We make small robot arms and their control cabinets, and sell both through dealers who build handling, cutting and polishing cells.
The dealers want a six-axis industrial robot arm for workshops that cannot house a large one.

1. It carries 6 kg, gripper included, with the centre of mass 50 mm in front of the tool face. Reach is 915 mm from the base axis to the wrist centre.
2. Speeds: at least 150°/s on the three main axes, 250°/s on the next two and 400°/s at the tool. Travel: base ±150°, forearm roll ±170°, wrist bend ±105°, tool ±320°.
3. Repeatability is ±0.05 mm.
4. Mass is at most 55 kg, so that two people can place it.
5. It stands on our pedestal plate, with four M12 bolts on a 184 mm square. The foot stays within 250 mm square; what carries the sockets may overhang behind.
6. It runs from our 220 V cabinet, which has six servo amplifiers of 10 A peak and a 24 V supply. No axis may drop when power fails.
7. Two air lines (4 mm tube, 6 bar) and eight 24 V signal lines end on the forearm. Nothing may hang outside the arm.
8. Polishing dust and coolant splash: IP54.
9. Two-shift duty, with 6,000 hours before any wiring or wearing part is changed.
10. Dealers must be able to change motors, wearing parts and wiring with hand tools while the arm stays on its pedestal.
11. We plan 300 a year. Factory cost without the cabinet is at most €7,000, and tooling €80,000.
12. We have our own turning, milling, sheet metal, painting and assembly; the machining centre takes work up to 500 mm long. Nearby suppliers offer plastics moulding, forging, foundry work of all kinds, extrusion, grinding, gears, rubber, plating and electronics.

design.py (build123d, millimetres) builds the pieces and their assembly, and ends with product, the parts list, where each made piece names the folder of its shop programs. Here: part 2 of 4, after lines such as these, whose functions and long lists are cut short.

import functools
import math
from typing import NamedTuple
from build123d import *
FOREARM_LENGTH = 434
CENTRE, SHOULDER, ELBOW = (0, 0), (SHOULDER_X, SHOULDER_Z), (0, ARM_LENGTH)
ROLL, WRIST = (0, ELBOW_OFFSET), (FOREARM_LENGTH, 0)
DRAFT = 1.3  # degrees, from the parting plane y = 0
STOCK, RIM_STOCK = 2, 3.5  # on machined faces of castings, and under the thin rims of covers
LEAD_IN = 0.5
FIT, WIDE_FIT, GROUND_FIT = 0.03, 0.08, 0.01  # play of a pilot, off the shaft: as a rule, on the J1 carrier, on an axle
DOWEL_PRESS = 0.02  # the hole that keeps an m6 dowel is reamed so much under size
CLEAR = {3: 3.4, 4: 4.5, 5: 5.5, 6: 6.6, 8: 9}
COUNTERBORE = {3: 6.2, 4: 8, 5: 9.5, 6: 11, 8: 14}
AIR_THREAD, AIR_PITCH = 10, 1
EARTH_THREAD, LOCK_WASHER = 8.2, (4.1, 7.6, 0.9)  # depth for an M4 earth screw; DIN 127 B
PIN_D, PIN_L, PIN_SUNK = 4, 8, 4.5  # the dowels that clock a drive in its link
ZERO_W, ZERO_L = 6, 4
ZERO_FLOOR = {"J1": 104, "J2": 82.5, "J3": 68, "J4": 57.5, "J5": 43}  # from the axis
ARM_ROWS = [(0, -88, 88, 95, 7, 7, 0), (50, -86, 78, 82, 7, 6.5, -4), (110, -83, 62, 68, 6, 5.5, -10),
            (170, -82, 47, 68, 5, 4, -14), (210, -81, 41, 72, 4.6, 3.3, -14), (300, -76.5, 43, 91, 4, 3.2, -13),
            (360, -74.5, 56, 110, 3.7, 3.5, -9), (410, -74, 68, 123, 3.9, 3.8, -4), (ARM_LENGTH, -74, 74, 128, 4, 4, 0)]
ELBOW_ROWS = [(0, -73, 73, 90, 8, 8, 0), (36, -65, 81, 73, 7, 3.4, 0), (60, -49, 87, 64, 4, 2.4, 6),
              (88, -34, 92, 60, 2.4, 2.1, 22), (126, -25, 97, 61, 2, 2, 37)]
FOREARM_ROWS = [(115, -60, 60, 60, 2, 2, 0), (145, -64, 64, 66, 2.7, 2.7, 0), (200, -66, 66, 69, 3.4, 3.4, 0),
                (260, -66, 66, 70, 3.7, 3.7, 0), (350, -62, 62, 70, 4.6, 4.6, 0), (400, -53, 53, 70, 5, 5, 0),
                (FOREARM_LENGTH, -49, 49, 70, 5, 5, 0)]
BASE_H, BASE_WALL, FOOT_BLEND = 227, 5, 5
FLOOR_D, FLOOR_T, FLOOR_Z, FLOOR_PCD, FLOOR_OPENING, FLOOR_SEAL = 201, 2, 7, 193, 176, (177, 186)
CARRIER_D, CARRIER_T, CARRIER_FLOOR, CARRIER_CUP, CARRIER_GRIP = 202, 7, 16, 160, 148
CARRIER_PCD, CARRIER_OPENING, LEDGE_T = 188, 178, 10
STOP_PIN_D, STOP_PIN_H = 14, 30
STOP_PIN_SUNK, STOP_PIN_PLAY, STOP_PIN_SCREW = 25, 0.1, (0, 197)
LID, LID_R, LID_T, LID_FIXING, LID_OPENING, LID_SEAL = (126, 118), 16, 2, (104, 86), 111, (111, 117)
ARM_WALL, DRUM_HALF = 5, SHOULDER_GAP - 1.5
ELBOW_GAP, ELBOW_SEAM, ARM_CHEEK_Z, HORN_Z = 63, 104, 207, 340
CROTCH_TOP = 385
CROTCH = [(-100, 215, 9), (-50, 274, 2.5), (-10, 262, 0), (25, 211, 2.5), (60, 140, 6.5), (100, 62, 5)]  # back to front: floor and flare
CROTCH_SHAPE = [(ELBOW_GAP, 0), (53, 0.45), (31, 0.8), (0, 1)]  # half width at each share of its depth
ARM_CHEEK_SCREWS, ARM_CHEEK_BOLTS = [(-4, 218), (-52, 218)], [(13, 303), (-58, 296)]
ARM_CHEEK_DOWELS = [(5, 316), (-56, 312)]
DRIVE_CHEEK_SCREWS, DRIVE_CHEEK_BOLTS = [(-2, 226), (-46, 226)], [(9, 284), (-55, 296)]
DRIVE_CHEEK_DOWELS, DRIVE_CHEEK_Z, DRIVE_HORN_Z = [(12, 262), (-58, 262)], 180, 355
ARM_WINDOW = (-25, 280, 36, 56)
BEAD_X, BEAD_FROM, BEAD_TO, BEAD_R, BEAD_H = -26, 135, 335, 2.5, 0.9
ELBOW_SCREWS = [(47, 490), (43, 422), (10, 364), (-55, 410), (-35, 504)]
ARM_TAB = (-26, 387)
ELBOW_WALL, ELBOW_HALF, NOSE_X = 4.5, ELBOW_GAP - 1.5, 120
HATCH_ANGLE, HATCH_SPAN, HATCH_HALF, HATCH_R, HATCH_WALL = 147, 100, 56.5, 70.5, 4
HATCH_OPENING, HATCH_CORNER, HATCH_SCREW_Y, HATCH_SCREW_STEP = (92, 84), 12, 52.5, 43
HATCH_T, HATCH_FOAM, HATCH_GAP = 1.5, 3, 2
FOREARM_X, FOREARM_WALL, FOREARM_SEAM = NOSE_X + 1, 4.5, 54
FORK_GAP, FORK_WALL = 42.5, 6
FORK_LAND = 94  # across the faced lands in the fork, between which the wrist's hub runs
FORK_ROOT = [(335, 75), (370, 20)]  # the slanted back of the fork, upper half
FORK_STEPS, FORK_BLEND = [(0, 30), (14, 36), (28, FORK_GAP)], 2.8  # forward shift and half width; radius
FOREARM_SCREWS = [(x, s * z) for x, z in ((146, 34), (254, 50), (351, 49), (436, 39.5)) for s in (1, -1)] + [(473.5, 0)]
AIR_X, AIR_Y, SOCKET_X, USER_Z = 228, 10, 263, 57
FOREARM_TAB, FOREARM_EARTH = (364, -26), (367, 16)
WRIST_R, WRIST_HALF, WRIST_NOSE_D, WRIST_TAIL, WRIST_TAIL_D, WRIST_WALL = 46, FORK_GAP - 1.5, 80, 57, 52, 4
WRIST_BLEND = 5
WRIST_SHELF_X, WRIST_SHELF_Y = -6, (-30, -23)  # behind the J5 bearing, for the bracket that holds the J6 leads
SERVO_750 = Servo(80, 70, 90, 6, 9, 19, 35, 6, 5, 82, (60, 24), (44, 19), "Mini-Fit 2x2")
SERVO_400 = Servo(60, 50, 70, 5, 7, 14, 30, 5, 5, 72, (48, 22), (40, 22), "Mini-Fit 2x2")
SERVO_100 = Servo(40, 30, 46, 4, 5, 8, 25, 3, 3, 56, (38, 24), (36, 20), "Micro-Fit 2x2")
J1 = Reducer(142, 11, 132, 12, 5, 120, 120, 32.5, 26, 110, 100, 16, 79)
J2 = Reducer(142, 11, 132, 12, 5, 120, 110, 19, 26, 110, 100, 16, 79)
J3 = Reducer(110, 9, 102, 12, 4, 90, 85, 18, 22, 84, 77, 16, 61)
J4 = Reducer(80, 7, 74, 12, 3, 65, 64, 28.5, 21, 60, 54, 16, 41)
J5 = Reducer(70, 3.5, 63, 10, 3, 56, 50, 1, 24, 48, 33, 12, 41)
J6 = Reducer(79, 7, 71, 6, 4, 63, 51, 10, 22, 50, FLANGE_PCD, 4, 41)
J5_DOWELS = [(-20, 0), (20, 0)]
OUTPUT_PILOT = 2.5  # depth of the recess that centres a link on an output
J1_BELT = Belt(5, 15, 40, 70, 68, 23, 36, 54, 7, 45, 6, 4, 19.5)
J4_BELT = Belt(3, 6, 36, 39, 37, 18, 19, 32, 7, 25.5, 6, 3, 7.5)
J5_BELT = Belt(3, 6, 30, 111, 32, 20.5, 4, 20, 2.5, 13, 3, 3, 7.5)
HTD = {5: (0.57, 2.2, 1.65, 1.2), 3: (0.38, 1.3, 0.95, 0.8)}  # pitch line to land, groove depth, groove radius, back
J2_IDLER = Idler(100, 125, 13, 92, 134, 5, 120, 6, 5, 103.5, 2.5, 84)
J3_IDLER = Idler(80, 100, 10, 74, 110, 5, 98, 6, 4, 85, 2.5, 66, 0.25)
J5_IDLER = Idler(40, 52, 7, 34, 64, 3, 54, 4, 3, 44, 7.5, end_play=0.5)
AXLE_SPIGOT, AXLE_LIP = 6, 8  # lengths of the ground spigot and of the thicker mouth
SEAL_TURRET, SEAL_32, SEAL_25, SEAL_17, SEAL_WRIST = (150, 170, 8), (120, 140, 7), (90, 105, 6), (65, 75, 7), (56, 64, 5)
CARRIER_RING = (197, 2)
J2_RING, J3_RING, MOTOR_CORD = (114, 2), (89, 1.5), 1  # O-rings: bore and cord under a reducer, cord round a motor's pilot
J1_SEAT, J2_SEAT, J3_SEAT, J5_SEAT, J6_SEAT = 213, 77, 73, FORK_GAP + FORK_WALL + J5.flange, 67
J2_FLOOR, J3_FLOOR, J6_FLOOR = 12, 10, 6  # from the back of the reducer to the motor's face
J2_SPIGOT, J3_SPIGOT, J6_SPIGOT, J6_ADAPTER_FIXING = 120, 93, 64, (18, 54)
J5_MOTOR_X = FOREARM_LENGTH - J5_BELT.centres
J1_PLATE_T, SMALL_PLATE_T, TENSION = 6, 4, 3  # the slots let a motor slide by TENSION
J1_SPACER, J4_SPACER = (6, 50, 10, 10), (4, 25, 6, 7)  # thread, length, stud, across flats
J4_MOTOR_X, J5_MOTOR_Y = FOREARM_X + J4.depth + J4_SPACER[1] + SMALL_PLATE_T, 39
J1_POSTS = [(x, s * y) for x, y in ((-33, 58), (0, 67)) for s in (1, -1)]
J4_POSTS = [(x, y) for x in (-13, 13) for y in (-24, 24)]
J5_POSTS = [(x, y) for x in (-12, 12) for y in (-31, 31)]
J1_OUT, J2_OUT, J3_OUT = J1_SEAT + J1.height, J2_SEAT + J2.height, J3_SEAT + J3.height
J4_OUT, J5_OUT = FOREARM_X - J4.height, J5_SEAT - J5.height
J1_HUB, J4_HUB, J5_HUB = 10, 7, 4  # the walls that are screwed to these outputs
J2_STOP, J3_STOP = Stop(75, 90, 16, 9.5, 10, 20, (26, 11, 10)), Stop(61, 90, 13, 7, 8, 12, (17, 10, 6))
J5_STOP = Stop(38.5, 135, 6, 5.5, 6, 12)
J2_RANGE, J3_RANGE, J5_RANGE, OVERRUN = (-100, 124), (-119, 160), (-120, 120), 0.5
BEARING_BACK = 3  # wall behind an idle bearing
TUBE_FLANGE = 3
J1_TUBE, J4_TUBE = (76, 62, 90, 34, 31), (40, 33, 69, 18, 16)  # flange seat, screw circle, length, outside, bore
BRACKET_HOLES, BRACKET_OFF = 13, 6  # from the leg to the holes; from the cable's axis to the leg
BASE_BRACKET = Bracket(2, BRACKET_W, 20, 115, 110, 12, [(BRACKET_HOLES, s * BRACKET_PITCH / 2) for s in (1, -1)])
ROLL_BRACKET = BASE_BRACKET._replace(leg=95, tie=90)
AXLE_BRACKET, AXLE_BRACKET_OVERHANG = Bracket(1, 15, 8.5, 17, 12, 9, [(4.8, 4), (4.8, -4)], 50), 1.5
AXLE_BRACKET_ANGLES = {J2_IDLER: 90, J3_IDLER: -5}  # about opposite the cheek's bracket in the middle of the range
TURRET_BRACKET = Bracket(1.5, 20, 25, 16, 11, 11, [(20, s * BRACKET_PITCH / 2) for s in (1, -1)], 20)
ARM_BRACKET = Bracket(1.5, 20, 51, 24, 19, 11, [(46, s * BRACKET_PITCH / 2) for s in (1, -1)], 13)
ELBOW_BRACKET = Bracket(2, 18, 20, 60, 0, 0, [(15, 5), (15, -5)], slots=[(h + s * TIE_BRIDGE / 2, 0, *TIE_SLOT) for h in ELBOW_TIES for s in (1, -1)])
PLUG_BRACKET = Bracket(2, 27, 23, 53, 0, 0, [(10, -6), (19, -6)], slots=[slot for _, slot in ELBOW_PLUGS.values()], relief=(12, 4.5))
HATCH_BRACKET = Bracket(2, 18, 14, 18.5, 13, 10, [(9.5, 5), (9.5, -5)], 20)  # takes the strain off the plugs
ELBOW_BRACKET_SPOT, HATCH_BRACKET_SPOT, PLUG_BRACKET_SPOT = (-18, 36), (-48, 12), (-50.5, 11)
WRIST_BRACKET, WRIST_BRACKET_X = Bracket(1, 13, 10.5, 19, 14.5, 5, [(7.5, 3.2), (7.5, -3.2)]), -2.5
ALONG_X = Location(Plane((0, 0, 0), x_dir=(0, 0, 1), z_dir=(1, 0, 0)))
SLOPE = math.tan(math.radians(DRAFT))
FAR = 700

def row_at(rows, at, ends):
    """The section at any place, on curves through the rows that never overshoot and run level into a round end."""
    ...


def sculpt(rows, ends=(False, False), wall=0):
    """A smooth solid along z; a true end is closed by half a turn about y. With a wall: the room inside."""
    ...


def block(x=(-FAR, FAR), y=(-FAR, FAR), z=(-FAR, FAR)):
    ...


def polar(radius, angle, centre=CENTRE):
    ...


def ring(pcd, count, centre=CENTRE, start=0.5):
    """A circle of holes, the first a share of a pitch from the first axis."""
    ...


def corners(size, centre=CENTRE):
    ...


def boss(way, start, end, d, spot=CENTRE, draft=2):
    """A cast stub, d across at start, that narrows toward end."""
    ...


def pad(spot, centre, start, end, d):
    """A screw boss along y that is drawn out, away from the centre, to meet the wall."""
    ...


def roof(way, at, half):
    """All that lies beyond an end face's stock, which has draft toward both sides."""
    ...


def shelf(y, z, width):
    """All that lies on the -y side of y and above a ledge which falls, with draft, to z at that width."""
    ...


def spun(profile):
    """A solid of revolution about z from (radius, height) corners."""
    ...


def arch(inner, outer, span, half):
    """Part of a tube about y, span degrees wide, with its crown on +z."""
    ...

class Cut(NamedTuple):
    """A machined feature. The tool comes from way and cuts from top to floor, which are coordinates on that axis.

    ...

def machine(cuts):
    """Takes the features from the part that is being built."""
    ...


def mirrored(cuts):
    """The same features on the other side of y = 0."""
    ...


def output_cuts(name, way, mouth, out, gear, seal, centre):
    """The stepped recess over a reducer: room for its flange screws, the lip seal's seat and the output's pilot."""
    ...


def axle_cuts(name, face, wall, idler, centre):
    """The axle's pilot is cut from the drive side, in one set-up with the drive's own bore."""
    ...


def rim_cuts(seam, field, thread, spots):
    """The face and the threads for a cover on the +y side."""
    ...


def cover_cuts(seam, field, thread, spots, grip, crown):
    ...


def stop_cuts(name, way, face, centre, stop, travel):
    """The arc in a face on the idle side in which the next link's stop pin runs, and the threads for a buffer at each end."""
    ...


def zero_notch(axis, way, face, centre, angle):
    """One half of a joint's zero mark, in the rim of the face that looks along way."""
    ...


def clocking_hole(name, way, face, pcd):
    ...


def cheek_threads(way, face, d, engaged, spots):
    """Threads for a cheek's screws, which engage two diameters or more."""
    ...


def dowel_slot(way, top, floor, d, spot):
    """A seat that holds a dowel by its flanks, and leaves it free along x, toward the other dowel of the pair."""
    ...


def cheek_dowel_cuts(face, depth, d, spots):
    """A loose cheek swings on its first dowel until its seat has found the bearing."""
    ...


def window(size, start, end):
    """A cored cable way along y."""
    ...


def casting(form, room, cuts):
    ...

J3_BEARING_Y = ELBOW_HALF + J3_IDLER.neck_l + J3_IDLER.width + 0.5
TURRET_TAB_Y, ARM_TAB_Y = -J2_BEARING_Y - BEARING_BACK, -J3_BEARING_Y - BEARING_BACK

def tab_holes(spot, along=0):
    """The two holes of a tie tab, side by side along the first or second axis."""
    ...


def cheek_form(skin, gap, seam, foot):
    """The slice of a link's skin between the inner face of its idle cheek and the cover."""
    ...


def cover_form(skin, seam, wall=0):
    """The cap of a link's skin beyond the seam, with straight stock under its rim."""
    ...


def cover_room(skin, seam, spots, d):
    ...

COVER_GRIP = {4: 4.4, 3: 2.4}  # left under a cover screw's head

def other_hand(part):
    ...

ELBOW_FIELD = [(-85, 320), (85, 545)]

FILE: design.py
DRUM_FIELD = [(-105, -100), (105, 130)]
DRIVE_WALL, IDLE_WALL = 14, 13


@functools.cache
def arm_skin(wall=0):
    return sculpt(ARM_ROWS, (True, True), wall)


@functools.cache
def beaded_arm():
    """The upper arm's skin with the fine raised line along each side."""
    sections = []
    for k in range(11):
        at, low, _, half, n, _, mid = row_at(ARM_ROWS, BEAD_FROM + (BEAD_TO - BEAD_FROM) * k / 10, (True, True))
        side = half * (1 - ((mid - BEAD_X) / (mid - low)) ** n) ** (1 / n)
        sections.append((side - BEAD_R + (BEAD_H if k else -0.4), at))
    with BuildPart() as arm:
        add(arm_skin())
        add([Solid.make_loft([Wire.make_circle(BEAD_R, Plane((BEAD_X, s * y, z))) for y, z in sections]) for s in (1, -1)])
    return arm.part


def crotch(grow=0):
    """The gap of the elbow fork, which runs down the arm's front as a scoop for the folded forearm."""
    def trough(x, floor, flare):
        depth = CROTCH_TOP - floor + grow * (1.5 + x / 150)
        half = [(y + grow * (y > 0) + flare * (0 < share < 1), CROTCH_TOP - depth * share) for y, share in CROTCH_SHAPE]
        points = [(x, -y, z) for y, z in half] + [(x, y, z) for y, z in half[-2::-1]]
        rise = Vector(0, 0, (CROTCH_TOP - floor) / 2)
        sides = Wire.make_polygon([points[-1], (x, half[0][0], 600), (x, -half[0][0], 600), points[0]], close=False)
        return Wire([Edge.make_spline(points, [-rise, rise], parameters=list(range(7)), scale=False), *sides.edges()])
    return Solid.make_loft([trough(*row) for row in CROTCH])


def upper_arm_blank():
    """The upper arm before the core takes the fork's gap."""
    idle, drive = (shelf(-ELBOW_GAP - STOCK, foot + STOCK, 8) for foot in (ARM_CHEEK_Z, DRIVE_CHEEK_Z))
    with BuildPart() as blank:
        add(beaded_arm())
        add([block(y=(DRUM_HALF + STOCK, FAR), z=(-FAR, 125)), block(y=(-FAR, -DRUM_HALF - 2 * STOCK), z=(-FAR, 125)),
             idle, drive.mirror(Plane.XZ), shelf(-20, HORN_Z, 43), shelf(21, DRIVE_HORN_Z, 84).mirror(Plane.XZ)], mode=Mode.SUBTRACT)
    return blank.part


def upper_arm_room():
    with BuildPart() as room:
        add(arm_skin(ARM_WALL))
        add([block(y=(-FAR, 13 - ELBOW_GAP), z=(ARM_CHEEK_Z - 8, FAR)), block(y=(ELBOW_GAP - 8, FAR), z=(ARM_CHEEK_Z - 8, FAR)),
             block(y=(ELBOW_GAP - ARM_WALL, FAR), z=(DRIVE_CHEEK_Z - 8, FAR)), block(z=(HORN_Z - 16, FAR)),
             *[boss("Y", -ELBOW_GAP, 21 - ELBOW_GAP, 15, spot) for spot in (*ARM_CHEEK_SCREWS, ARM_CHEEK_BOLTS[1])],
             *[boss("Y", ELBOW_GAP, ELBOW_GAP - 22, 18, spot) for spot in DRIVE_CHEEK_SCREWS + DRIVE_CHEEK_BOLTS],
             *[boss("Y", ELBOW_GAP, ELBOW_GAP - 17, 15, spot) for spot in DRIVE_CHEEK_DOWELS],
             boss("Y", -80, J2_STOP.stud - DRUM_HALF, 27, (0, J2_STOP.radius)),
             boss("Y", 110, DRUM_HALF - DRIVE_WALL, 152), boss("Y", -110, IDLE_WALL - DRUM_HALF, 180),
             block(y=(DRUM_HALF - ARM_WALL, FAR), z=(-FAR, 135)), block(y=(-FAR, ARM_WALL - DRUM_HALF), z=(-FAR, 135))],
            mode=Mode.SUBTRACT)
        add(crotch(ARM_WALL), mode=Mode.SUBTRACT)
        add([boss("Y", 40, DRUM_HALF + 25, J2_SPIGOT - 3), boss("Y", -40, -DRUM_HALF - 25, J2_IDLER.bore - 2)])
        add([window(ARM_WINDOW, s * 49, s * (ELBOW_GAP + 16)) for s in (1, -1)])
    return room.part


UPPER_ARM_CUTS = [
    Cut("drive face", "face", "+Y", DRUM_HALF + STOCK + 1, DRUM_HALF, 50, DRUM_FIELD),
    Cut("J2 adapter bore H7", "bore", "+Y", DRUM_HALF, DRUM_HALF - DRIVE_WALL - 1, J2_SPIGOT, [CENTRE]),
    Cut("J2 reducer threads", "tap", "+Y", DRUM_HALF, DRUM_HALF - DRIVE_WALL, 5, ring(J2.pcd, J2.count)),
    clocking_hole("J2 adapter", "+Y", DRUM_HALF, J2.pcd),
    zero_notch("J2", "+Y", DRUM_HALF, CENTRE, 180),
    Cut("drive cheek face", "face", "+Y", ELBOW_GAP + 12, ELBOW_GAP, 50, [(-110, DRIVE_CHEEK_Z), (80, DRIVE_HORN_Z + 20)]),
    cheek_threads("+Y", ELBOW_GAP, 6, 12, DRIVE_CHEEK_SCREWS + DRIVE_CHEEK_BOLTS),
    Cut("drive cheek dowel holes", "ream", "+Y", ELBOW_GAP, ELBOW_GAP - 10, 6 - DOWEL_PRESS, DRIVE_CHEEK_DOWELS, True),
    Cut("idle face", "face", "-Y", -DRUM_HALF - 2 * STOCK - 1, -DRUM_HALF, 50, DRUM_FIELD),
    *axle_cuts("J2", DRUM_HALF, IDLE_WALL, J2_IDLER, CENTRE),
    Cut("stop screw thread", "tap", "-Y", -DRUM_HALF, J2_STOP.stud - DRUM_HALF, J2_STOP.thread, [(0, J2_STOP.radius)]),
    Cut("cheek face", "face", "-Y", -ELBOW_GAP - 12, -ELBOW_GAP, 50, [(-110, ARM_CHEEK_Z), (80, HORN_Z + 20)]),
    cheek_threads("-Y", -ELBOW_GAP, 5, 12.5, [*ARM_CHEEK_SCREWS, ARM_CHEEK_BOLTS[1]]),
    Cut("cheek thread through the horn", "tap", "-Y", -ELBOW_GAP, 15 - ELBOW_GAP, 5, ARM_CHEEK_BOLTS[:1]),
    Cut("cheek dowel holes", "ream", "-Y", -ELBOW_GAP, 7 - ELBOW_GAP, 5 - DOWEL_PRESS, ARM_CHEEK_DOWELS, True),
]


def make_upper_arm():
    return casting(upper_arm_blank(), [crotch(), upper_arm_room()], UPPER_ARM_CUTS)


def arm_cheek_form():
    return cheek_form(beaded_arm(), ELBOW_GAP, ELBOW_SEAM, ARM_CHEEK_Z)


def arm_cheek_room():
    with BuildPart() as room:
        add(arm_skin(ARM_WALL))
        add(block(y=(-FAR, 1.5 - ELBOW_SEAM)), mode=Mode.SUBTRACT)
        extrude(room.faces().sort_by(Axis.Y)[0], amount=12, dir=(0, -1, 0))  # a blunt edge round the opening
        add([block(y=(-ELBOW_GAP - ARM_WALL, FAR)), block(z=(-FAR, 256)), boss("Y", -60, ARM_TAB_Y - 1.6, 164, ELBOW),
             boss("Y", -60, ARM_TAB_Y - 1.6, 25, ARM_TAB),
             *[boss("Y", -130, -60, 35, (x, z + 7)) for x, z in ARM_CHEEK_BOLTS],
             *[pad(spot, ELBOW, -150, -60, 16) for spot in ELBOW_SCREWS]], mode=Mode.SUBTRACT)
        add(boss("Y", -88, -40, J3_IDLER.od - 7, ELBOW))
        add(window(ARM_WINDOW, -ELBOW_GAP - 7, -46))
    return room.part


ARM_SCREW_Y, ARM_BOLT_Y = -ELBOW_GAP - 3.5, -ELBOW_GAP - 10
ARM_CHEEK_CUTS = [
    Cut("inner face", "face", "+Y", STOCK + 1 - ELBOW_GAP, -ELBOW_GAP, 50, [(-95, 185), (90, 550)]),
    Cut("J3 bearing seat H7", "bore", "+Y", -ELBOW_GAP, -J3_BEARING_Y, J3_IDLER.od, [ELBOW]),
    *stop_cuts("J3", "+Y", ELBOW_GAP, ELBOW, J3_STOP, J3_RANGE),
    Cut("screw holes", "drill", "+Y", -ELBOW_GAP, ARM_BOLT_Y, CLEAR[5], ARM_CHEEK_SCREWS + ARM_CHEEK_BOLTS),
    *cheek_dowel_cuts(ELBOW_GAP, 36, 5, ARM_CHEEK_DOWELS),
    *mirrored(rim_cuts(ELBOW_SEAM, ELBOW_FIELD, 4, ELBOW_SCREWS)),
    Cut("lower counterbores", "counterbore", "-Y", -78, ARM_SCREW_Y, COUNTERBORE[5], ARM_CHEEK_SCREWS),
    Cut("upper counterbores", "counterbore", "-Y", -96, ARM_BOLT_Y, COUNTERBORE[5], ARM_CHEEK_BOLTS),
    Cut("tie tab seat", "counterbore", "-Y", ARM_TAB_Y - 2, ARM_TAB_Y, 28, [ARM_TAB]),
    Cut("tie tab threads", "tap", "-Y", ARM_TAB_Y, ARM_TAB_Y + 6, 3, tab_holes(ARM_TAB), True),
    Cut("foot", "face", "+Y", -ELBOW_GAP, -ELBOW_GAP - 11, 17, [(-90, ARM_CHEEK_Z - 21), (45, ARM_CHEEK_Z + 0.5)]),
]


def make_arm_cheek():
    return casting(arm_cheek_form(), arm_cheek_room(), ARM_CHEEK_CUTS)


def drive_cheek_form():
    with BuildPart() as form:
        mirror(cheek_form(beaded_arm(), ELBOW_GAP + STOCK, ELBOW_SEAM, DRIVE_CHEEK_Z), about=Plane.XZ)
        extrude(form.faces().sort_by(Axis.Y)[0], amount=RIM_STOCK, dir=(0, -1, 0))  # straight stock under the thin edges of its foot
    return form.part


def drive_cheek_room():
    with BuildPart() as room:
        add(arm_skin(ARM_WALL))
        add(block(y=(ELBOW_SEAM - 1.5, FAR)), mode=Mode.SUBTRACT)
        extrude(room.faces().sort_by(Axis.Y)[-1], amount=20, dir=(0, 1, 0))
        add([block(y=(-FAR, ELBOW_GAP + ARM_WALL)), block(z=(-FAR, 256)), boss("Y", ELBOW_SEAM + STOCK, 50, 156, ELBOW, 0.5),
             *[boss("Y", 100, 60, 20, spot) for spot in DRIVE_CHEEK_BOLTS + DRIVE_CHEEK_DOWELS],
             pad(ELBOW_SCREWS[2], ELBOW, 150, 50, 20)], mode=Mode.SUBTRACT)
        add(window(ARM_WINDOW, ELBOW_GAP + 7, 46))
        add(boss("Y", 40, J3_OUT - OUTPUT_PILOT - STOCK, SEAL_25[1] - 1, ELBOW))
        add(boss("Y", 55, ELBOW_SEAM + 10, 62, ELBOW))
    return room.part


DRIVE_SCREW_Y, DRIVE_BOLT_Y = ELBOW_GAP + 4, ELBOW_GAP + 13
DRIVE_SLOT_Y, DRIVE_DOWEL_Y = ELBOW_GAP + 11, ELBOW_GAP + 20
DRIVE_CHEEK_CUTS = [
    Cut("inner face", "face", "-Y", ELBOW_GAP - RIM_STOCK - 1, ELBOW_GAP, 50, [(-95, 165), (90, 550)]),
    *output_cuts("J3", "-Y", ELBOW_GAP, J3_OUT, J3, SEAL_25, ELBOW),
    zero_notch("J3", "-Y", ELBOW_GAP, ELBOW, 90),
    Cut("screw holes", "drill", "-Y", ELBOW_GAP, DRIVE_BOLT_Y, CLEAR[6], DRIVE_CHEEK_SCREWS + DRIVE_CHEEK_BOLTS),
    Cut("dowel hole H7", "ream", "-Y", ELBOW_GAP, DRIVE_DOWEL_Y, 6, DRIVE_CHEEK_DOWELS[1:]),
    dowel_slot("-Y", ELBOW_GAP, DRIVE_SLOT_Y, 6, DRIVE_CHEEK_DOWELS[0]),
    Cut("hole behind the slot", "drill", "-Y", ELBOW_GAP, DRIVE_DOWEL_Y, 5.8, DRIVE_CHEEK_DOWELS[:1]),
    *rim_cuts(ELBOW_SEAM, ELBOW_FIELD, 4, ELBOW_SCREWS),
    Cut("J3 output holes", "drill", "+Y", ELBOW_SEAM, J3_OUT, CLEAR[4], ring(J3.out_pcd, J3.out_count, ELBOW)),
    Cut("lower counterbores", "counterbore", "+Y", 78, DRIVE_SCREW_Y, COUNTERBORE[6], DRIVE_CHEEK_SCREWS),
    Cut("upper counterbores", "counterbore", "+Y", 92, DRIVE_BOLT_Y, COUNTERBORE[6], DRIVE_CHEEK_BOLTS),
    Cut("foot", "face", "-Y", ELBOW_GAP, ELBOW_GAP + 8, 17, [(-90, DRIVE_CHEEK_Z - 21), (45, DRIVE_CHEEK_Z + 0.5)]),
]


def make_drive_cheek():
    return casting(drive_cheek_form(), drive_cheek_room(), DRIVE_CHEEK_CUTS)


ELBOW_COVER = (arm_skin, ELBOW_SEAM, ELBOW_SCREWS, 13)
ELBOW_COVER_CUTS = cover_cuts(ELBOW_SEAM, ELBOW_FIELD, 4, ELBOW_SCREWS, 2.4, 124)


@functools.cache
def make_left_elbow_cover():
    return casting(cover_form(*ELBOW_COVER[:2]), cover_room(*ELBOW_COVER), ELBOW_COVER_CUTS)


def make_right_elbow_cover():
    return other_hand(make_left_elbow_cover())


# ---------------------------------------------------------------- elbow housing
ELBOW_SIDE_WALL, ELBOW_BRACKET_GRIP = 12, 3.8
ELBOW_INSIDE = ELBOW_HALF - ELBOW_SIDE_WALL
ELBOW_BRACKET_SCREWS = [(ELBOW_BRACKET_SPOT[0] + across, ELBOW_BRACKET_SPOT[1] + along) for along, across in ELBOW_BRACKET.holes]
HATCH_BRACKET_SCREWS = [(HATCH_BRACKET_SPOT[0] + across, HATCH_BRACKET_SPOT[1] + along) for along, across in HATCH_BRACKET.holes]
PLUG_BRACKET_SCREWS = [(PLUG_BRACKET_SPOT[0] + across, PLUG_BRACKET_SPOT[1] - along) for along, across in PLUG_BRACKET.holes]
HATCH_AT = Rot(0, 90 - HATCH_ANGLE, 0)
HATCH_SCREWS = [Rot(0, k * HATCH_SCREW_STEP, 0) * Pos(0, s * HATCH_SCREW_Y, HATCH_R) for k in (-1, 0, 1) for s in (1, -1)]
HATCH_THREAD = Cut("hatch threads", "tap", "+Z", 0.5, -5.5, 3, [CENTRE], True)


def elbow_skin(wall=0):
    return sculpt(ELBOW_ROWS, (True, False), wall).moved(ALONG_X)


def elbow_housing_form():
    with BuildPart() as form:
        add(elbow_skin())
        add([block(y=(ELBOW_HALF + STOCK, FAR)), block(y=(-FAR, -ELBOW_HALF - STOCK)), roof("+X", NOSE_X, 61)], mode=Mode.SUBTRACT)
    return form.part


def hatch_recess():
    return arch(HATCH_R, HATCH_R + 10, HATCH_SPAN + 2, HATCH_HALF + 1.2).moved(HATCH_AT)


def hatch_opening():
    """The cored opening and its print, with draft to both sides."""
    with BuildSketch(Plane.XY.offset(30), mode=Mode.PRIVATE) as plan:
        ridge, half = (size / 2 for size in HATCH_OPENING)
        side = [(ridge - half * SLOPE, -half), (ridge, 0), (ridge - half * SLOPE, half)]
        Polygon(*side, *[(-x, -y) for x, y in side], align=None)
        fillet(plan.vertices().filter_by(lambda v: abs(v.Y) > 1), HATCH_CORNER)
    return Solid.extrude(plan.sketch.face(), (0, 0, 62)).moved(HATCH_AT)


def elbow_housing_room():
    with BuildPart() as room:
        add(elbow_skin(ELBOW_WALL))
        add(block(x=(-FAR, J4_OUT - J4_HUB - STOCK), y=(-ELBOW_INSIDE, ELBOW_INSIDE)), mode=Mode.INTERSECT)
        fillet([edge for face in room.faces().filter_by(GeomType.PLANE) for edge in face.edges()], 3)
        add(arch(HATCH_R - HATCH_WALL, HATCH_R + 10, HATCH_SPAN + 10, ELBOW_HALF).moved(HATCH_AT), mode=Mode.SUBTRACT)
        add(hatch_opening())
        add([boss("Y", 45, ELBOW_HALF + 25, J3_SPIGOT - 3), boss("Y", -45, -ELBOW_HALF - 25, J3_IDLER.bore - 3)])
        add(boss("X", NOSE_X + 28, 80, J4_TUBE[0] - 3, ROLL, 1))
        add(boss("X", NOSE_X + 28, J4_OUT + OUTPUT_PILOT + STOCK, SEAL_17[1] - STOCK, ROLL))
    return room.part


def bracket_cuts(spots):
    """Screws from outside hold a bracket against the inside of a side wall."""
    head = ELBOW_INSIDE + ELBOW_BRACKET_GRIP
    return [Cut("bracket counterbores", "counterbore", "+Y", ELBOW_HALF, head, COUNTERBORE[3], spots),
            Cut("bracket holes", "drill", "+Y", head, ELBOW_INSIDE, CLEAR[3], spots)]


ELBOW_SIDE = [(-85, -85), (118, 95)]

ELBOW_HOUSING_CUTS = [
    Cut("drive face", "face", "+Y", ELBOW_HALF + STOCK + 1, ELBOW_HALF, 50, ELBOW_SIDE),
    Cut("J3 adapter bore H7", "bore", "+Y", ELBOW_HALF, ELBOW_HALF - ELBOW_SIDE_WALL - 1, J3_SPIGOT, [CENTRE]),
    Cut("J3 reducer threads", "tap", "+Y", ELBOW_HALF, ELBOW_HALF - ELBOW_SIDE_WALL, 4, ring(J3.pcd, J3.count)),
    clocking_hole("J3 adapter", "+Y", ELBOW_HALF, J3.pcd),
    zero_notch("J3", "+Y", ELBOW_HALF, CENTRE, 90),
    Cut("idle face", "face", "-Y", -ELBOW_HALF - STOCK - 1, -ELBOW_HALF, 50, ELBOW_SIDE),
    *axle_cuts("J3", ELBOW_HALF, ELBOW_SIDE_WALL, J3_IDLER, CENTRE),
    Cut("stop screw thread", "tap", "-Y", -ELBOW_HALF, -ELBOW_INSIDE, J3_STOP.thread, [(J3_STOP.radius, 0)]),
    *mirrored(bracket_cuts(ELBOW_BRACKET_SCREWS + HATCH_BRACKET_SCREWS)),
    *bracket_cuts(PLUG_BRACKET_SCREWS),
    Cut("nose", "face", "+X", NOSE_X + 5, NOSE_X, 50, corners((140, 140), ROLL)[::3]),
    *output_cuts("J4", "+X", NOSE_X, J4_OUT, J4, SEAL_17, ROLL),
    zero_notch("J4", "+X", NOSE_X, ROLL, 270),
    Cut("cable tube seat", "bore", "+X", J4_OUT, J4_OUT - J4_HUB - 3, J4_TUBE[0], [ROLL]),
    Cut("J4 screw face", "back", "+X", J4_OUT - J4_HUB, J4_OUT - J4_HUB - 4, J4.out_pcd + 8, [ROLL], through=J4_TUBE[0]),
    Cut("J4 output holes", "drill", "+X", J4_OUT, J4_OUT - J4_HUB, CLEAR[3], ring(J4.out_pcd, J4.out_count, ROLL)),
]


def make_elbow_housing():
    with BuildPart() as housing:
        add(casting(elbow_housing_form(), [hatch_recess(), elbow_housing_room()], ELBOW_HOUSING_CUTS))
        with Locations(*[HATCH_AT * screw for screw in HATCH_SCREWS]):
            machine([HATCH_THREAD])
    return housing.part


# ---------------------------------------------------------------- forearm
FOREARM_FIELD = [(105, -70), (500, 70)]
FORK_OUT, FORK_CAST = FORK_GAP + FORK_WALL, FORK_GAP - STOCK
J5_MOTOR, J5_STOP_PIN = (J5_MOTOR_X, 0), polar(J5_STOP.radius, J5_STOP.angle, WRIST)


@functools.cache
def forearm_skin(wall=0):
    return sculpt(FOREARM_ROWS, (False, True), wall).moved(ALONG_X)


def fork_gap(steps=FORK_STEPS):
    """The gap of the wrist fork, which widens in rounded steps from its slanted back."""
    with BuildSketch(mode=Mode.PRIVATE) as plan:
        side = [(x, half) for (shift, half), (ahead, _) in zip(steps, [*steps[1:], (200, 0)]) for x in (shift, ahead)]
        Polygon(*[(x, -y) for x, y in side], *side[::-1], align=None)
        fillet(plan.vertices(), FORK_BLEND)
    levels = [*[(x, -z) for x, z in FORK_ROOT], *FORK_ROOT[::-1]]
    with BuildPart() as gap:
        loft([plan.face().moved(Pos(x, 0, z)) for x, z in levels], ruled=True)
        add([boss("Y", 0, s * FORK_GAP, 2 * WRIST_R + 10, WRIST) for s in (1, -1)])
    return gap.part


def fork_core():
    """That gap as cast, with stock on the two lands."""
    with BuildPart() as gap:
        add(fork_gap())
        add([boss("Y", s * FORK_GAP, s * FORK_CAST, FORK_LAND - 2 * STOCK, WRIST) for s in (1, -1)], mode=Mode.SUBTRACT)
    return gap.part


def forearm_blank():
    """The forearm before the core takes the fork's gap."""
    with BuildPart() as blank:
        add(forearm_skin())
        add([block(y=(FOREARM_SEAM + STOCK, FAR)), block(y=(-FAR, -FOREARM_SEAM - STOCK)), roof("-X", FOREARM_X, 56)], mode=Mode.SUBTRACT)
    return blank.part


def forearm_room():
    with BuildPart() as room:
        add(forearm_skin(FOREARM_WALL))
        add([block(x=(0, FOREARM_X + 11)), fork_gap([(-10, FORK_OUT + 1.6)]),
             block(x=(J5_MOTOR_X - 22, 372), y=(J5_MOTOR_Y - 8, J5_MOTOR_Y + 1.6)),
             block(x=(AIR_X - 15, SOCKET_X + 23), y=(-26, 26), z=(USER_Z - 7, FAR)),
             *[boss("Y", s * 80, s * 43, 13, spot) for spot in FOREARM_SCREWS for s in (1, -1)]], mode=Mode.SUBTRACT)
        add(boss("X", FOREARM_X - 28, FOREARM_X + 20, J4.lower - 3, draft=1))
    return room.part


FOREARM_CUTS = [
    *rim_cuts(FOREARM_SEAM, FOREARM_FIELD, 3, FOREARM_SCREWS),
    Cut("J5 flange seat", "bore", "+Y", FOREARM_SEAM, FORK_OUT, J5.od + 1, [WRIST]),
    Cut("J5 reducer bore H7", "bore", "+Y", FORK_OUT, FORK_CAST - 1, J5.upper, [WRIST]),
    Cut("middle of the idle land", "recess", "+Y", STOCK - FORK_CAST, -FORK_GAP, J5.upper - 1, [WRIST]),
    Cut("drive land", "back", "+Y", FORK_GAP, FORK_CAST - STOCK, FORK_LAND, [WRIST], through=J5.upper),
    Cut("idle land", "back", "+Y", STOCK - FORK_CAST, -FORK_GAP, FORK_LAND, [WRIST], through=J5.upper),
    Cut("J5 reducer threads", "tap", "+Y", FORK_OUT, FORK_GAP, 3, ring(J5.pcd, J5.count, WRIST)),
    Cut("J5 motor plate seat", "face", "+Y", J5_MOTOR_Y + 14, J5_MOTOR_Y, 13, corners((54, 80), J5_MOTOR)[::3]),
    Cut("J5 motor window", "face", "+Y", J5_MOTOR_Y, J5_MOTOR_Y - 9, 9, [(J5_MOTOR_X - 32, -23), (J5_MOTOR_X + 24, 23)]),
    Cut("J5 motor plate threads", "tap", "+Y", J5_MOTOR_Y, J5_MOTOR_Y - 8, 4, [(J5_MOTOR_X + x, z) for x, z in J5_POSTS]),
    *mirrored(rim_cuts(FOREARM_SEAM, FOREARM_FIELD, 3, FOREARM_SCREWS)),
    Cut("J5 axle seat", "recess", "-Y", -FORK_OUT - 2, -FORK_OUT, J5_IDLER.flange_d + 2, [WRIST]),
    Cut("J5 axle bore, rough", "bore", "-Y", -FORK_OUT, 1 - FORK_GAP, J5_IDLER.neck_d - 0.3, [WRIST]),
    Cut("J5 axle bore H7", "in line", "+Y", -FORK_GAP, -FORK_OUT, J5_IDLER.neck_d, [WRIST]),
    Cut("J5 axle threads", "tap", "-Y", -FORK_OUT, -FORK_CAST, 3, ring(J5_IDLER.pcd, J5_IDLER.count, WRIST, 0)),
    Cut("stop screw seat", "counterbore", "-Y", -FORK_OUT - 2, -FORK_OUT, 14, [J5_STOP_PIN]),
    Cut("stop screw thread", "tap", "-Y", -FORK_OUT, -FORK_CAST, J5_STOP.thread, [J5_STOP_PIN]),
    Cut("tie tab seat", "counterbore", "-Y", -FORK_OUT - 2, -FORK_OUT, 28, [FOREARM_TAB]),
    Cut("tie tab threads", "tap", "-Y", -FORK_OUT, 6 - FORK_OUT, 3, tab_holes(FOREARM_TAB, 1), True),
    Cut("earth seat", "counterbore", "-Y", -FORK_OUT - 2, -FORK_OUT, 28, [FOREARM_EARTH]),
    Cut("earth thread", "tap", "-Y", -FORK_OUT, EARTH_THREAD - FORK_OUT, 4, [FOREARM_EARTH], True),
    Cut("J5 zero notch", "face", "+Z", WRIST_R + 3, ZERO_FLOOR["J5"], 3.2, corners((ZERO_W, 2 * ZERO_L + 2), (FOREARM_LENGTH, FORK_GAP - 1))[::3]),
    Cut("air recess", "face", "+Z", 67, USER_Z, 18, corners((20, 42), (AIR_X, 0))[::3]),
    Cut("socket recess", "bore", "+Z", 67, USER_Z, 36, [(SOCKET_X, 0)]),
    Cut("air outlet threads", "tap", "+Z", USER_Z, USER_Z - 7, AIR_THREAD, [(AIR_X, -AIR_Y), (AIR_X, AIR_Y)], fine=AIR_PITCH),
    Cut("socket thread", "tap", "+Z", USER_Z, USER_Z - 7, 16, [(SOCKET_X, 0)]),
    Cut("root", "face", "-X", FOREARM_X - 5, FOREARM_X, 50, corners((140, 140))[::3]),
    Cut("J4 reducer bore H7", "bore", "-X", FOREARM_X, FOREARM_X + 12, J4.lower, [CENTRE]),
    Cut("J4 reducer threads", "tap", "-X", FOREARM_X, FOREARM_X + 11, 3, ring(J4.pcd, J4.count)),
    zero_notch("J4", "-X", FOREARM_X, CENTRE, 270),
]


def make_forearm():
    return casting(forearm_blank(), [fork_core(), forearm_room()], FOREARM_CUTS)


FOREARM_COVER_X = FOREARM_X + 3  # its back edge
FOREARM_COVER_CUTS = cover_cuts(FOREARM_SEAM, FOREARM_FIELD, 3, FOREARM_SCREWS, COVER_GRIP[3], 68)


def forearm_cover_form():
    with BuildPart() as form:
        add(cover_form(forearm_skin, FOREARM_SEAM))
        with BuildSketch():
            with BuildLine():
                rim = FOREARM_SEAM - RIM_STOCK
                heel = RadiusArc((FOREARM_COVER_X, rim), (FOREARM_COVER_X + 18, rim + 17.5), 20)
                Polyline(heel @ 1, (FOREARM_COVER_X + 18, 90), (0, 90), (0, rim), heel @ 0)
            make_face()
        extrude(amount=90, both=True, mode=Mode.SUBTRACT)
    return form.part


def forearm_cover_room():
    with BuildPart() as room:
        add(cover_room(forearm_skin, FOREARM_SEAM, FOREARM_SCREWS, 10))
        with BuildSketch():
            Polygon((0, 40), (FOREARM_COVER_X - 3, 40), (FOREARM_COVER_X + 27, 80), (0, 80), align=None)
        extrude(amount=90, both=True, mode=Mode.SUBTRACT)
    return room.part


@functools.cache
def make_forearm_cover():
    return casting(forearm_cover_form(), forearm_cover_room(), FOREARM_COVER_CUTS)


# ---------------------------------------------------------------- wrist body
def wrist_shape(wall, half):
    """A hub on the J5 axis, crossed by the barrel of the J6 drive with its rounded tail."""
    with BuildPart() as shape:
        with BuildSketch(Plane.XZ) as barrel:
            nose, tail, back, front = WRIST_NOSE_D / 2 - 2.5 * wall, WRIST_TAIL_D / 2 - wall, wall - WRIST_TAIL, J6_SEAT + 28
            Polygon((back, 0), (front, 0), (front, nose), (0, nose), (back + 1, tail - 2), align=None)
            fillet(barrel.vertices().filter_by(lambda v: v.X < 0 < v.Y), 9 - wall)
        revolve(axis=Axis.X)
        add([boss("Y", 0, y, 2 * (WRIST_R - wall) + 1, draft=DRAFT) for y in half])
        if not wall:
            fillet(shape.edges(Select.NEW).filter_by(lambda e: e.center().X > 0), WRIST_BLEND)
    return shape.part


def wrist_body_form():
    with BuildPart() as form:
        add(wrist_shape(0, (-WRIST_HALF - STOCK, WRIST_HALF + STOCK)))
        add([roof("+X", J6_SEAT, 40), boss("Y", WRIST_HALF + 3, J5_OUT + STOCK, J5.upper - 1, draft=20)], mode=Mode.SUBTRACT)
    return form.part


def wrist_body_room():
    with BuildPart() as room:
        add(wrist_shape(WRIST_WALL, (J5_IDLER.width + BEARING_BACK - WRIST_HALF, J5_OUT)))
        add(boss("Y", 50, J5_OUT - J5_HUB - STOCK, 72), mode=Mode.SUBTRACT)
        add(boss("Y", -20, -WRIST_HALF - 22, J5_IDLER.od - 4))
        add(block((-30, WRIST_SHELF_X), (WRIST_SHELF_Y[0] - 1.5, WRIST_SHELF_Y[1]), (-28, 28)), mode=Mode.SUBTRACT)
    return room.part


WRIST_FIELD = corners((110, 110))[::3]
WRIST_BODY_CUTS = [
    Cut("drive face", "face", "+Y", WRIST_HALF + STOCK + 1, WRIST_HALF, 50, WRIST_FIELD),
    Cut("J5 seal seat H8", "bore", "+Y", WRIST_HALF, WRIST_HALF - SEAL_WRIST[2], SEAL_WRIST[1], [CENTRE]),
    Cut("J5 reducer room", "bore", "+Y", WRIST_HALF - SEAL_WRIST[2], J5_OUT + OUTPUT_PILOT, J5.upper + 2, [CENTRE]),
    Cut("J5 output pilot H7", "bore", "+Y", J5_OUT + OUTPUT_PILOT, J5_OUT, J5.out_d, [CENTRE]),
    Cut("J5 output holes", "drill", "+Y", J5_OUT, J5_OUT - J5_HUB, CLEAR[3], ring(J5.out_pcd, J5.out_count)),
    Cut("J5 dowel holes", "ream", "+Y", J5_OUT, J5_OUT - PIN_SUNK, PIN_D - DOWEL_PRESS, J5_DOWELS),
    Cut("vents behind the dowels", "drill", "+Y", J5_OUT, J5_OUT - J5_HUB - STOCK - 1, PIN_D - 0.2, J5_DOWELS),
    zero_notch("J5", "+Y", WRIST_HALF, CENTRE, 90),
    Cut("idle face", "face", "-Y", -WRIST_HALF - STOCK - 1, -WRIST_HALF, 50, WRIST_FIELD),
    Cut("J5 bearing seat N7", "bore", "-Y", -WRIST_HALF, J5_IDLER.width - WRIST_HALF, J5_IDLER.od - 0.02, [CENTRE]),
    *stop_cuts("J5", "-Y", WRIST_HALF, CENTRE, J5_STOP, J5_RANGE),
    Cut("shelf face", "recess", "-Y", WRIST_SHELF_Y[0] - STOCK, WRIST_SHELF_Y[0], 40, [CENTRE]),
    Cut("J5 screw seats", "counterbore", "-Y", WRIST_SHELF_Y[0], J5_OUT - J5_HUB, 6, ring(J5.out_pcd, J5.out_count)),
    Cut("bracket threads", "tap", "-Y", *WRIST_SHELF_Y, 3, [(WRIST_BRACKET_X - x, z) for x, z in WRIST_BRACKET.holes]),
    Cut("nose", "face", "+X", J6_SEAT + 4, J6_SEAT, 50, corners((96, 96))[::3]),
    Cut("J6 adapter bore H7", "bore", "+X", J6_SEAT, J6_SEAT - 22, J6_SPIGOT, [CENTRE]),
    Cut("J6 reducer threads", "tap", "+X", J6_SEAT, J6_SEAT - 10.5, 4, ring(J6.pcd, J6.count), True),
]


def make_wrist_body():
    return casting(wrist_body_form(), wrist_body_room(), WRIST_BODY_CUTS)


# ================================================================ turned pieces
def turn(profile):
    """Adds a body of revolution to the part that is being built."""
    add(spun(profile))


def broken(corners_):
    """A turned outline from (radius, height) corners; a third figure chamfers that corner."""
    points = []
    for k, (r, z, *size) in enumerate(corners_):
        for other in (corners_[k - 1], corners_[(k + 1) % len(corners_)]) if size else ():
            share = size[0] / math.hypot(other[0] - r, other[1] - z)
            points.append((r + (other[0] - r) * share, z + (other[1] - z) * share))
        points += [] if size else [(r, z)]
    return points


def pilot_radius(d):
    return (d - (FIT if d < CARRIER_D else WIDE_FIT)) / 2


def turned(profile, cuts=()):
    with BuildPart() as piece:
        with BuildSketch(Plane.XZ):
            Polygon(*profile, align=None)
        revolve(axis=Axis.Z)
        if cuts:
            machine(cuts)
    return piece.part


# Outlines start at the bore's lower end and run outward, up and back to its upper end.
# The turret's lip seal runs on the carrier's collar, so that the reducer and its screws lie dry; an O-ring seals the rim.
CUP_H, COLLAR_H, CUP_R = BASE_H - J1_SEAT, J1.height - OUTPUT_PILOT - 1, J1.od / 2 + 1
GLAND_R, GLAND_H = CARRIER_RING[0] / 2 - 0.2, CUP_H - CARRIER_T + 0.75 * CARRIER_RING[1]
CARRIER = broken([(J1.lower / 2, -CARRIER_FLOOR), (CARRIER_GRIP / 2, -CARRIER_FLOOR, LEAD_IN),
                  (CARRIER_GRIP / 2, -7), (CARRIER_CUP / 2, -7, 1), (CARRIER_CUP / 2, CUP_H - CARRIER_T),
                  (GLAND_R, CUP_H - CARRIER_T), (GLAND_R, GLAND_H), (pilot_radius(CARRIER_D), GLAND_H, 0.3),
                  (pilot_radius(CARRIER_D), CUP_H), (SEAL_TURRET[0] / 2, CUP_H), (SEAL_TURRET[0] / 2, COLLAR_H, 1),
                  (CUP_R, COLLAR_H, LEAD_IN), (CUP_R, 0), (J1.lower / 2, 0, LEAD_IN)])
CARRIER_CUTS = [Cut("base screws", "countersink", "+Z", CUP_H, CUP_H - CARRIER_T, 5, ring(CARRIER_PCD, 12)),
                Cut("J1 reducer threads", "tap", "+Z", 0, -CARRIER_FLOOR, 5, ring(J1.pcd, J1.count)),
                Cut("motor plate threads", "tap", "+Z", 0, -CARRIER_FLOOR, J1_SPACER[0], J1_POSTS),
                Cut("dowel hole", "counterbore", "-Z", CUP_H - CARRIER_T, CUP_H - CARRIER_T + 4, PIN_D + 0.2, [(CARRIER_PCD / 2, 0)])]


def make_j1_carrier():
    return turned(CARRIER, CARRIER_CUTS)


def adapter_profile(gear, motor, floor, spigot, flange_t=None, o_ring=None):
    """The cup that centres a motor behind its reducer; O-rings in steps at both ends keep the grease in."""
    low, pilot, seat_r = -gear.depth - floor, pilot_radius(spigot), gear.lower / 2
    rim = [(pilot, -flange_t), (gear.od / 2, -flange_t, LEAD_IN), (gear.od / 2, 0)] if flange_t else [(pilot, 0)]
    mouth = [(seat_r, 0, LEAD_IN)]
    if o_ring:
        step_r, step = o_ring[0] / 2 + o_ring[1], -0.75 * o_ring[1]
        mouth = [(step_r, 0), (step_r, step), (seat_r, step, LEAD_IN)]
    gland_r, gland = motor.pilot / 2 + 1.4 * MOTOR_CORD, low + 0.75 * MOTOR_CORD
    return broken([(motor.pilot / 2, gland, 0.3), (gland_r, gland), (gland_r, low), (pilot, low, LEAD_IN), *rim, *mouth,
                   (seat_r, -gear.depth - 0.5), (motor.pilot / 2, -gear.depth - 0.5)])


def adapter_cuts(gear, motor, floor, holes, thread, length):
    dowel = Cut("dowel hole", "counterbore", "-Z", -length, 4 - length, PIN_D + 0.2, [(gear.pcd / 2, 0)])
    return [Cut("motor threads", "tap", "-Z", -gear.depth - floor, -gear.depth - 0.5, motor.thread, ring(motor.pcd, 4)),
            Cut("reducer screw holes", "drill", "-Z", -length, 0, CLEAR[thread], holes), *[dowel] * (gear is not J6)]


J2_ADAPTER = adapter_profile(J2, SERVO_750, J2_FLOOR, J2_SPIGOT, J2_SEAT - DRUM_HALF, J2_RING)
J3_ADAPTER = adapter_profile(J3, SERVO_400, J3_FLOOR, J3_SPIGOT, J3_SEAT - ELBOW_HALF, J3_RING)
J6_ADAPTER = adapter_profile(J6, SERVO_100, J6_FLOOR, J6_SPIGOT)
J2_ADAPTER_CUTS = adapter_cuts(J2, SERVO_750, J2_FLOOR, ring(J2.pcd, J2.count), 5, J2_SEAT - DRUM_HALF)
J3_ADAPTER_CUTS = adapter_cuts(J3, SERVO_400, J3_FLOOR, ring(J3.pcd, J3.count), 4, J3_SEAT - ELBOW_HALF)
J6_ADAPTER_CUTS = adapter_cuts(J6, SERVO_100, J6_FLOOR, corners(J6_ADAPTER_FIXING), 3, J6.depth + J6_FLOOR)


def make_j2_adapter():
    return turned(J2_ADAPTER, J2_ADAPTER_CUTS)


def make_j3_adapter():
    return turned(J3_ADAPTER, J3_ADAPTER_CUTS)


def make_j6_adapter():
    return turned(J6_ADAPTER, J6_ADAPTER_CUTS)


def axle_profile(idler, stock=0):
    """The journal is k5, but at J5 the inner ring floats on it. At J2 and J3 a spigot, ground with the journal, centres the axle."""
    shoulder, rim, neck = idler.flange_t + idler.neck_l - idler.end_play, idler.flange_d / 2, (idler.neck_d - FIT) / 2
    journal, spigot = ((idler.bore + (stock or size)) / 2 for size in (-GROUND_FIT if idler is J5_IDLER else 0.016, -GROUND_FIT))
    bore, end = idler.axle_bore / 2, shoulder + idler.end_play + idler.width
    root = [(bore, 0, 1)] if idler is J5_IDLER else [(bore, -AXLE_SPIGOT, 1), (spigot, -AXLE_SPIGOT, LEAD_IN), (spigot, 0)]
    lip, lip_z = idler.mouth / 2, end - AXLE_LIP
    mouth = [(lip, end, 1), (lip, lip_z), (bore, lip_z - bore + lip)] if idler.mouth else [(bore, end, 1)]
    return broken([*root, (rim, 0, LEAD_IN), (rim, idler.flange_t), (neck, idler.flange_t),
                   (neck, shoulder, 0.3), (journal, shoulder), (journal, end, LEAD_IN), *mouth])


def axle_holes(idler, way):
    top, floor = (idler.flange_t, 0) if way == "+Z" else (0, idler.flange_t)
    return [Cut("flange screws", "countersink", way, top, floor, idler.thread, ring(idler.pcd, idler.count, start=idler.start))]


def axle_bracket_at(idler):
    """The place of the cable bracket on an axle's end."""
    return Rot(0, 0, AXLE_BRACKET_ANGLES[idler]) * Pos(idler.mouth / 2 - AXLE_BRACKET_OVERHANG, 0, idler.flange_t + idler.neck_l + idler.width)


def axle_bracket_threads(idler):
    at = axle_bracket_at(idler)
    spots = [tuple((at * Pos(*hole)).position)[:2] for hole in AXLE_BRACKET.holes]
    return Cut("bracket threads", "tap", "+Z", at.position.Z, at.position.Z - 5.8, 3, spots, True)


J2_AXLE, J2_AXLE_CUTS = axle_profile(J2_IDLER), [*axle_holes(J2_IDLER, "+Z"), axle_bracket_threads(J2_IDLER)]
J3_AXLE, J3_AXLE_CUTS = axle_profile(J3_IDLER), [*axle_holes(J3_IDLER, "+Z"), axle_bracket_threads(J3_IDLER)]
J5_AXLE, J5_AXLE_CUTS = axle_profile(J5_IDLER), axle_holes(J5_IDLER, "-Z")


def make_j2_axle():
    return turned(J2_AXLE, J2_AXLE_CUTS)


def make_j3_axle():
    return turned(J3_AXLE, J3_AXLE_CUTS)


def make_j5_axle():
    return turned(J5_AXLE, J5_AXLE_CUTS)


SHANK_R = (STOP_PIN_D - STOP_PIN_PLAY) / 2
STOP_PIN = broken([(0, -STOP_PIN_H), (STOP_PIN_D / 2, -STOP_PIN_H), (STOP_PIN_D / 2, -2), (SHANK_R, -1),
                   (SHANK_R, STOP_PIN_SUNK, 1), (0, STOP_PIN_SUNK)])


def make_j1_stop_pin():
    return turned(STOP_PIN)


def tube_profile(tube):
    rim, length, outer, inner = tube[0] / 2 - 0.15, tube[2], tube[3] / 2, tube[4] / 2
    return broken([(inner, -length, 0.4), (outer, -length, 0.3), (outer, 0), (rim, 0, 0.3), (rim, TUBE_FLANGE), (inner, TUBE_FLANGE, 2)])


J1_SLEEVE, J4_SLEEVE = tube_profile(J1_TUBE), tube_profile(J4_TUBE)
J1_SLEEVE_CUTS, J4_SLEEVE_CUTS = ([Cut("flange holes", "drill", "+Z", TUBE_FLANGE, 0, CLEAR[3], ring(tube[1], 3, start=0))]
                                  for tube in (J1_TUBE, J4_TUBE))


def make_j1_cable_tube():
    return turned(J1_SLEEVE, J1_SLEEVE_CUTS)


def make_j4_cable_tube():
    return turned(J4_SLEEVE, J4_SLEEVE_CUTS)


def bush(bore, od, length):
    return broken([(bore / 2, 0), (od / 2, 0), (od / 2, length, 0.3), (bore / 2, length)])


RETAINER_T, SMALL_RETAINER_T, HUB_PROUD = 3, 2, 0.3  # a wave generator's hub stands past the shaft's end
RETAINER, SMALL_RETAINER = bush(CLEAR[5], 28, RETAINER_T), bush(CLEAR[3], 14, SMALL_RETAINER_T)


def make_retainer():
    return turned(RETAINER)


def make_small_retainer():
    return turned(SMALL_RETAINER)


def land_radius(belt):
    return belt.teeth * belt.pitch / (2 * math.pi) - HTD[belt.pitch][0]


def belt_grooves(belt, low, length):
    """The round-bottomed grooves of an HTD pulley."""
    _, depth, radius, _ = HTD[belt.pitch]
    with BuildSketch(Plane.XY.offset(low), mode=Mode.PRIVATE) as grooves:
        with PolarLocations(land_radius(belt) - depth + radius + 0.5, belt.teeth, 90):
            SlotCenterToCenter(1, 2 * radius)
    extrude(grooves.sketch, amount=length, dir=(0, 0, 1), mode=Mode.SUBTRACT)


def toothed(belt):
    """Where the teeth of a reducer's pulley begin and end, from the end of the input shaft."""
    return (1, belt.width + 3) if belt.pitch == 5 else (0.5, belt.pulley_l)


def pulley_profile(belt):
    (start, end), land, collar = toothed(belt), land_radius(belt), -1.5
    nose = [(belt.end_d / 2, end), (belt.end_d / 2, belt.pulley_l)] if end < belt.pulley_l else []
    return broken([(belt.bore / 2, 0), (belt.end_d / 2, 0), (belt.end_d / 2, collar, 0.3), (belt.rim / 2, collar),
                   (belt.rim / 2, start), (land, start), (land, end), *nose, (belt.bore / 2, belt.pulley_l)])


def pulley_cuts(belt, sunk=0):
    holes = ring(belt.pcd, belt.count, start=0)
    sinks = [Cut("counterbores", "counterbore", "+Z", belt.pulley_l, belt.pulley_l - sunk, 6, holes)] if sunk else []
    return [*sinks, Cut("screw holes", "drill", "+Z", belt.pulley_l - sunk, 0, CLEAR[belt.thread], holes)]


J5_PULLEY_SUNK = 3
J1_PULLEY_CUTS, J4_PULLEY_CUTS, J5_PULLEY_CUTS = pulley_cuts(J1_BELT), pulley_cuts(J4_BELT), pulley_cuts(J5_BELT, J5_PULLEY_SUNK)


def input_pulley(belt, cuts):
    start, end = toothed(belt)
    with BuildPart() as pulley:
        add(turned(pulley_profile(belt), cuts))
        belt_grooves(belt, start, end - start)
    return pulley.part


def make_j1_input_pulley():
    return input_pulley(J1_BELT, J1_PULLEY_CUTS)


def make_j4_input_pulley():
    return input_pulley(J4_BELT, J4_PULLEY_CUTS)


def make_j5_input_pulley():
    return input_pulley(J5_BELT, J5_PULLEY_CUTS)


# ================================================================ sheet pieces
BRACKET_X = BRACKET_OFF + BRACKET_HOLES
J1_PLATE_CUTS = [Cut("motor threads", "tap", "+Z", J1_PLATE_T, 0, 6, ring(SERVO_750.pcd, 4, (-J1_BELT.centres, 0))),
                 Cut("bracket threads", "tap", "+Z", J1_PLATE_T, 0, 3, tab_holes((BRACKET_X, 0), 1))]
J4_PLATE_CUTS = [Cut("motor threads", "tap", "+Z", SMALL_PLATE_T, 0, 4, ring(SERVO_100.pcd, 4, (J4_BELT.centres, 0))),
                 Cut("bracket threads", "tap", "+Z", SMALL_PLATE_T, 0, 3, tab_holes((-BRACKET_X, 0), 1))]
J5_PLATE_CUTS = [Cut("motor threads", "tap", "+Z", SMALL_PLATE_T, 0, 4, ring(SERVO_100.pcd, 4))]


def motor_plate(half_outline, thickness, motor, motor_x, posts, thread, cuts, cable_hole=0):
    """A slotted plate that carries a motor and tightens its belt."""
    with BuildPart() as plate:
        with BuildSketch() as plan:
            Polygon(*half_outline, *[(x, -y) for x, y in half_outline[::-1]], align=None)
            fillet(plan.vertices(), 1.5 * thickness)
            with Locations((motor_x, 0)):
                Circle(motor.pilot / 2 + 0.15, mode=Mode.SUBTRACT)
            with Locations(*posts):
                SlotCenterToCenter(2 * TENSION, CLEAR[thread], mode=Mode.SUBTRACT)
            if cable_hole:
                Circle(cable_hole / 2, mode=Mode.SUBTRACT)
        extrude(amount=thickness)
        machine(cuts)
    return plate.part


def make_j1_motor_plate():
    half = [(29, 22), (10, 77), (-40, 68), (-112, 42)]
    return motor_plate(half, J1_PLATE_T, SERVO_750, -J1_BELT.centres, J1_POSTS, J1_SPACER[0], J1_PLATE_CUTS, 32)


def make_j4_motor_plate():
    half = [(61, 21), (22, 31), (-27, 30)]
    return motor_plate(half, SMALL_PLATE_T, SERVO_100, J4_BELT.centres, J4_POSTS, J4_SPACER[0], J4_PLATE_CUTS, 26)


def make_j5_motor_plate():
    return motor_plate([(23, 39), (-23, 39)], SMALL_PLATE_T, SERVO_100, 0, J5_POSTS, 4, J5_PLATE_CUTS)


def make_floor_plate():
    with BuildPart() as plate:
        with BuildSketch():
            Circle(FLOOR_D / 2)
            with Locations(*ring(FLOOR_PCD, 6)):
                Circle(CLEAR[3] / 2, mode=Mode.SUBTRACT)
        extrude(amount=FLOOR_T)
    return plate.part


def make_saddle_lid():
    with BuildPart() as lid:
        with BuildSketch():
            RectangleRounded(*LID, LID_R)
            with Locations(*corners(LID_FIXING)):
                Circle(CLEAR[3] / 2, mode=Mode.SUBTRACT)
        extrude(amount=LID_T)
    return lid.part


def angle_bracket(size, hole=CLEAR[3]):
    """A bent strip with notches or slots for cable ties, or windows for plugs, in its leg."""
    t, slant = size.t, 180 - size.angle
    tip, throat = polar(size.leg, slant), (t * math.tan(math.radians(size.angle / 2)), t)
    with BuildPart() as bracket:
        with BuildSketch(Plane.XZ) as side:
            Polygon((0, 0), (size.foot, 0), (size.foot, t), throat, polar(t, slant - 90, tip), tip, align=None)
            for corner, radius in (((0, 0), 2 * t), (throat, t)):
                fillet(side.vertices().sort_by_distance(corner)[0], radius)
        extrude(amount=size.width / 2, both=True)
        with Locations(*size.holes):
            Hole(hole / 2)
        for height, across, length, width in size.openings:
            with Locations(size.leg_at * Pos(0, across, height)):
                Box(4 * t, width, length, mode=Mode.SUBTRACT)
        if size.relief:
            add(block(y=(size.width / 2 - size.relief[0], FAR), z=(-FAR, size.relief[1])), mode=Mode.SUBTRACT)
    return bracket.part


def make_base_bracket():
    return angle_bracket(BASE_BRACKET)


def make_turret_bracket():
    return angle_bracket(TURRET_BRACKET)


def make_axle_bracket():
    return angle_bracket(AXLE_BRACKET)


def make_arm_bracket():
    return angle_bracket(ARM_BRACKET)


def make_elbow_bracket():
    return angle_bracket(ELBOW_BRACKET, 3)


def make_hatch_bracket():
    return angle_bracket(HATCH_BRACKET, 3)

def make_plug_bracket():
    return angle_bracket(PLUG_BRACKET, 3)


def make_roll_bracket():
    return angle_bracket(ROLL_BRACKET)


def make_wrist_bracket():
    return angle_bracket(WRIST_BRACKET)


def buffer_outline(stop):
    """A round shoe that fills the end of the stop groove, and the nose that the pin strikes."""
    with BuildSketch(mode=Mode.PRIVATE) as plan:
        Circle(stop.d / 2 + 0.35)
        Rectangle(*stop.buffer[:2], align=(Align.MIN, Align.CENTER))
    return plan.face()


def buffer_screw(stop):
    return Cut("screw hole", "countersink", "+Z", stop.buffer[2], 0, 3, [CENTRE])


def crush_buffer(stop):
    with BuildPart() as buffer:
        extrude(buffer_outline(stop), amount=stop.buffer[2])
        machine([buffer_screw(stop)])
    return buffer.part


def make_j2_buffer():
    return crush_buffer(J2_STOP)


def make_j3_buffer():
    return crush_buffer(J3_STOP)


def hatch_sheet(radius, thickness, opening=None):
    with BuildPart() as sheet:
        add(arch(radius, radius + thickness, HATCH_SPAN, HATCH_HALF))
        if opening:
            add(arch(radius - 1, radius + thickness + 1, *opening), mode=Mode.SUBTRACT)
        with Locations(*HATCH_SCREWS):
            Cylinder(CLEAR[3] / 2, 12, mode=Mode.SUBTRACT)
    return sheet.part


HATCH = (HATCH_R + HATCH_GAP, HATCH_T)
HATCH_SEAL = (HATCH_R - (HATCH_FOAM - HATCH_GAP) / 2, HATCH_FOAM, (HATCH_SPAN - 16, HATCH_OPENING[1] / 2 + 1))


def make_elbow_hatch():
    return hatch_sheet(*HATCH)


def make_hatch_seal():
    return hatch_sheet(*HATCH_SEAL)
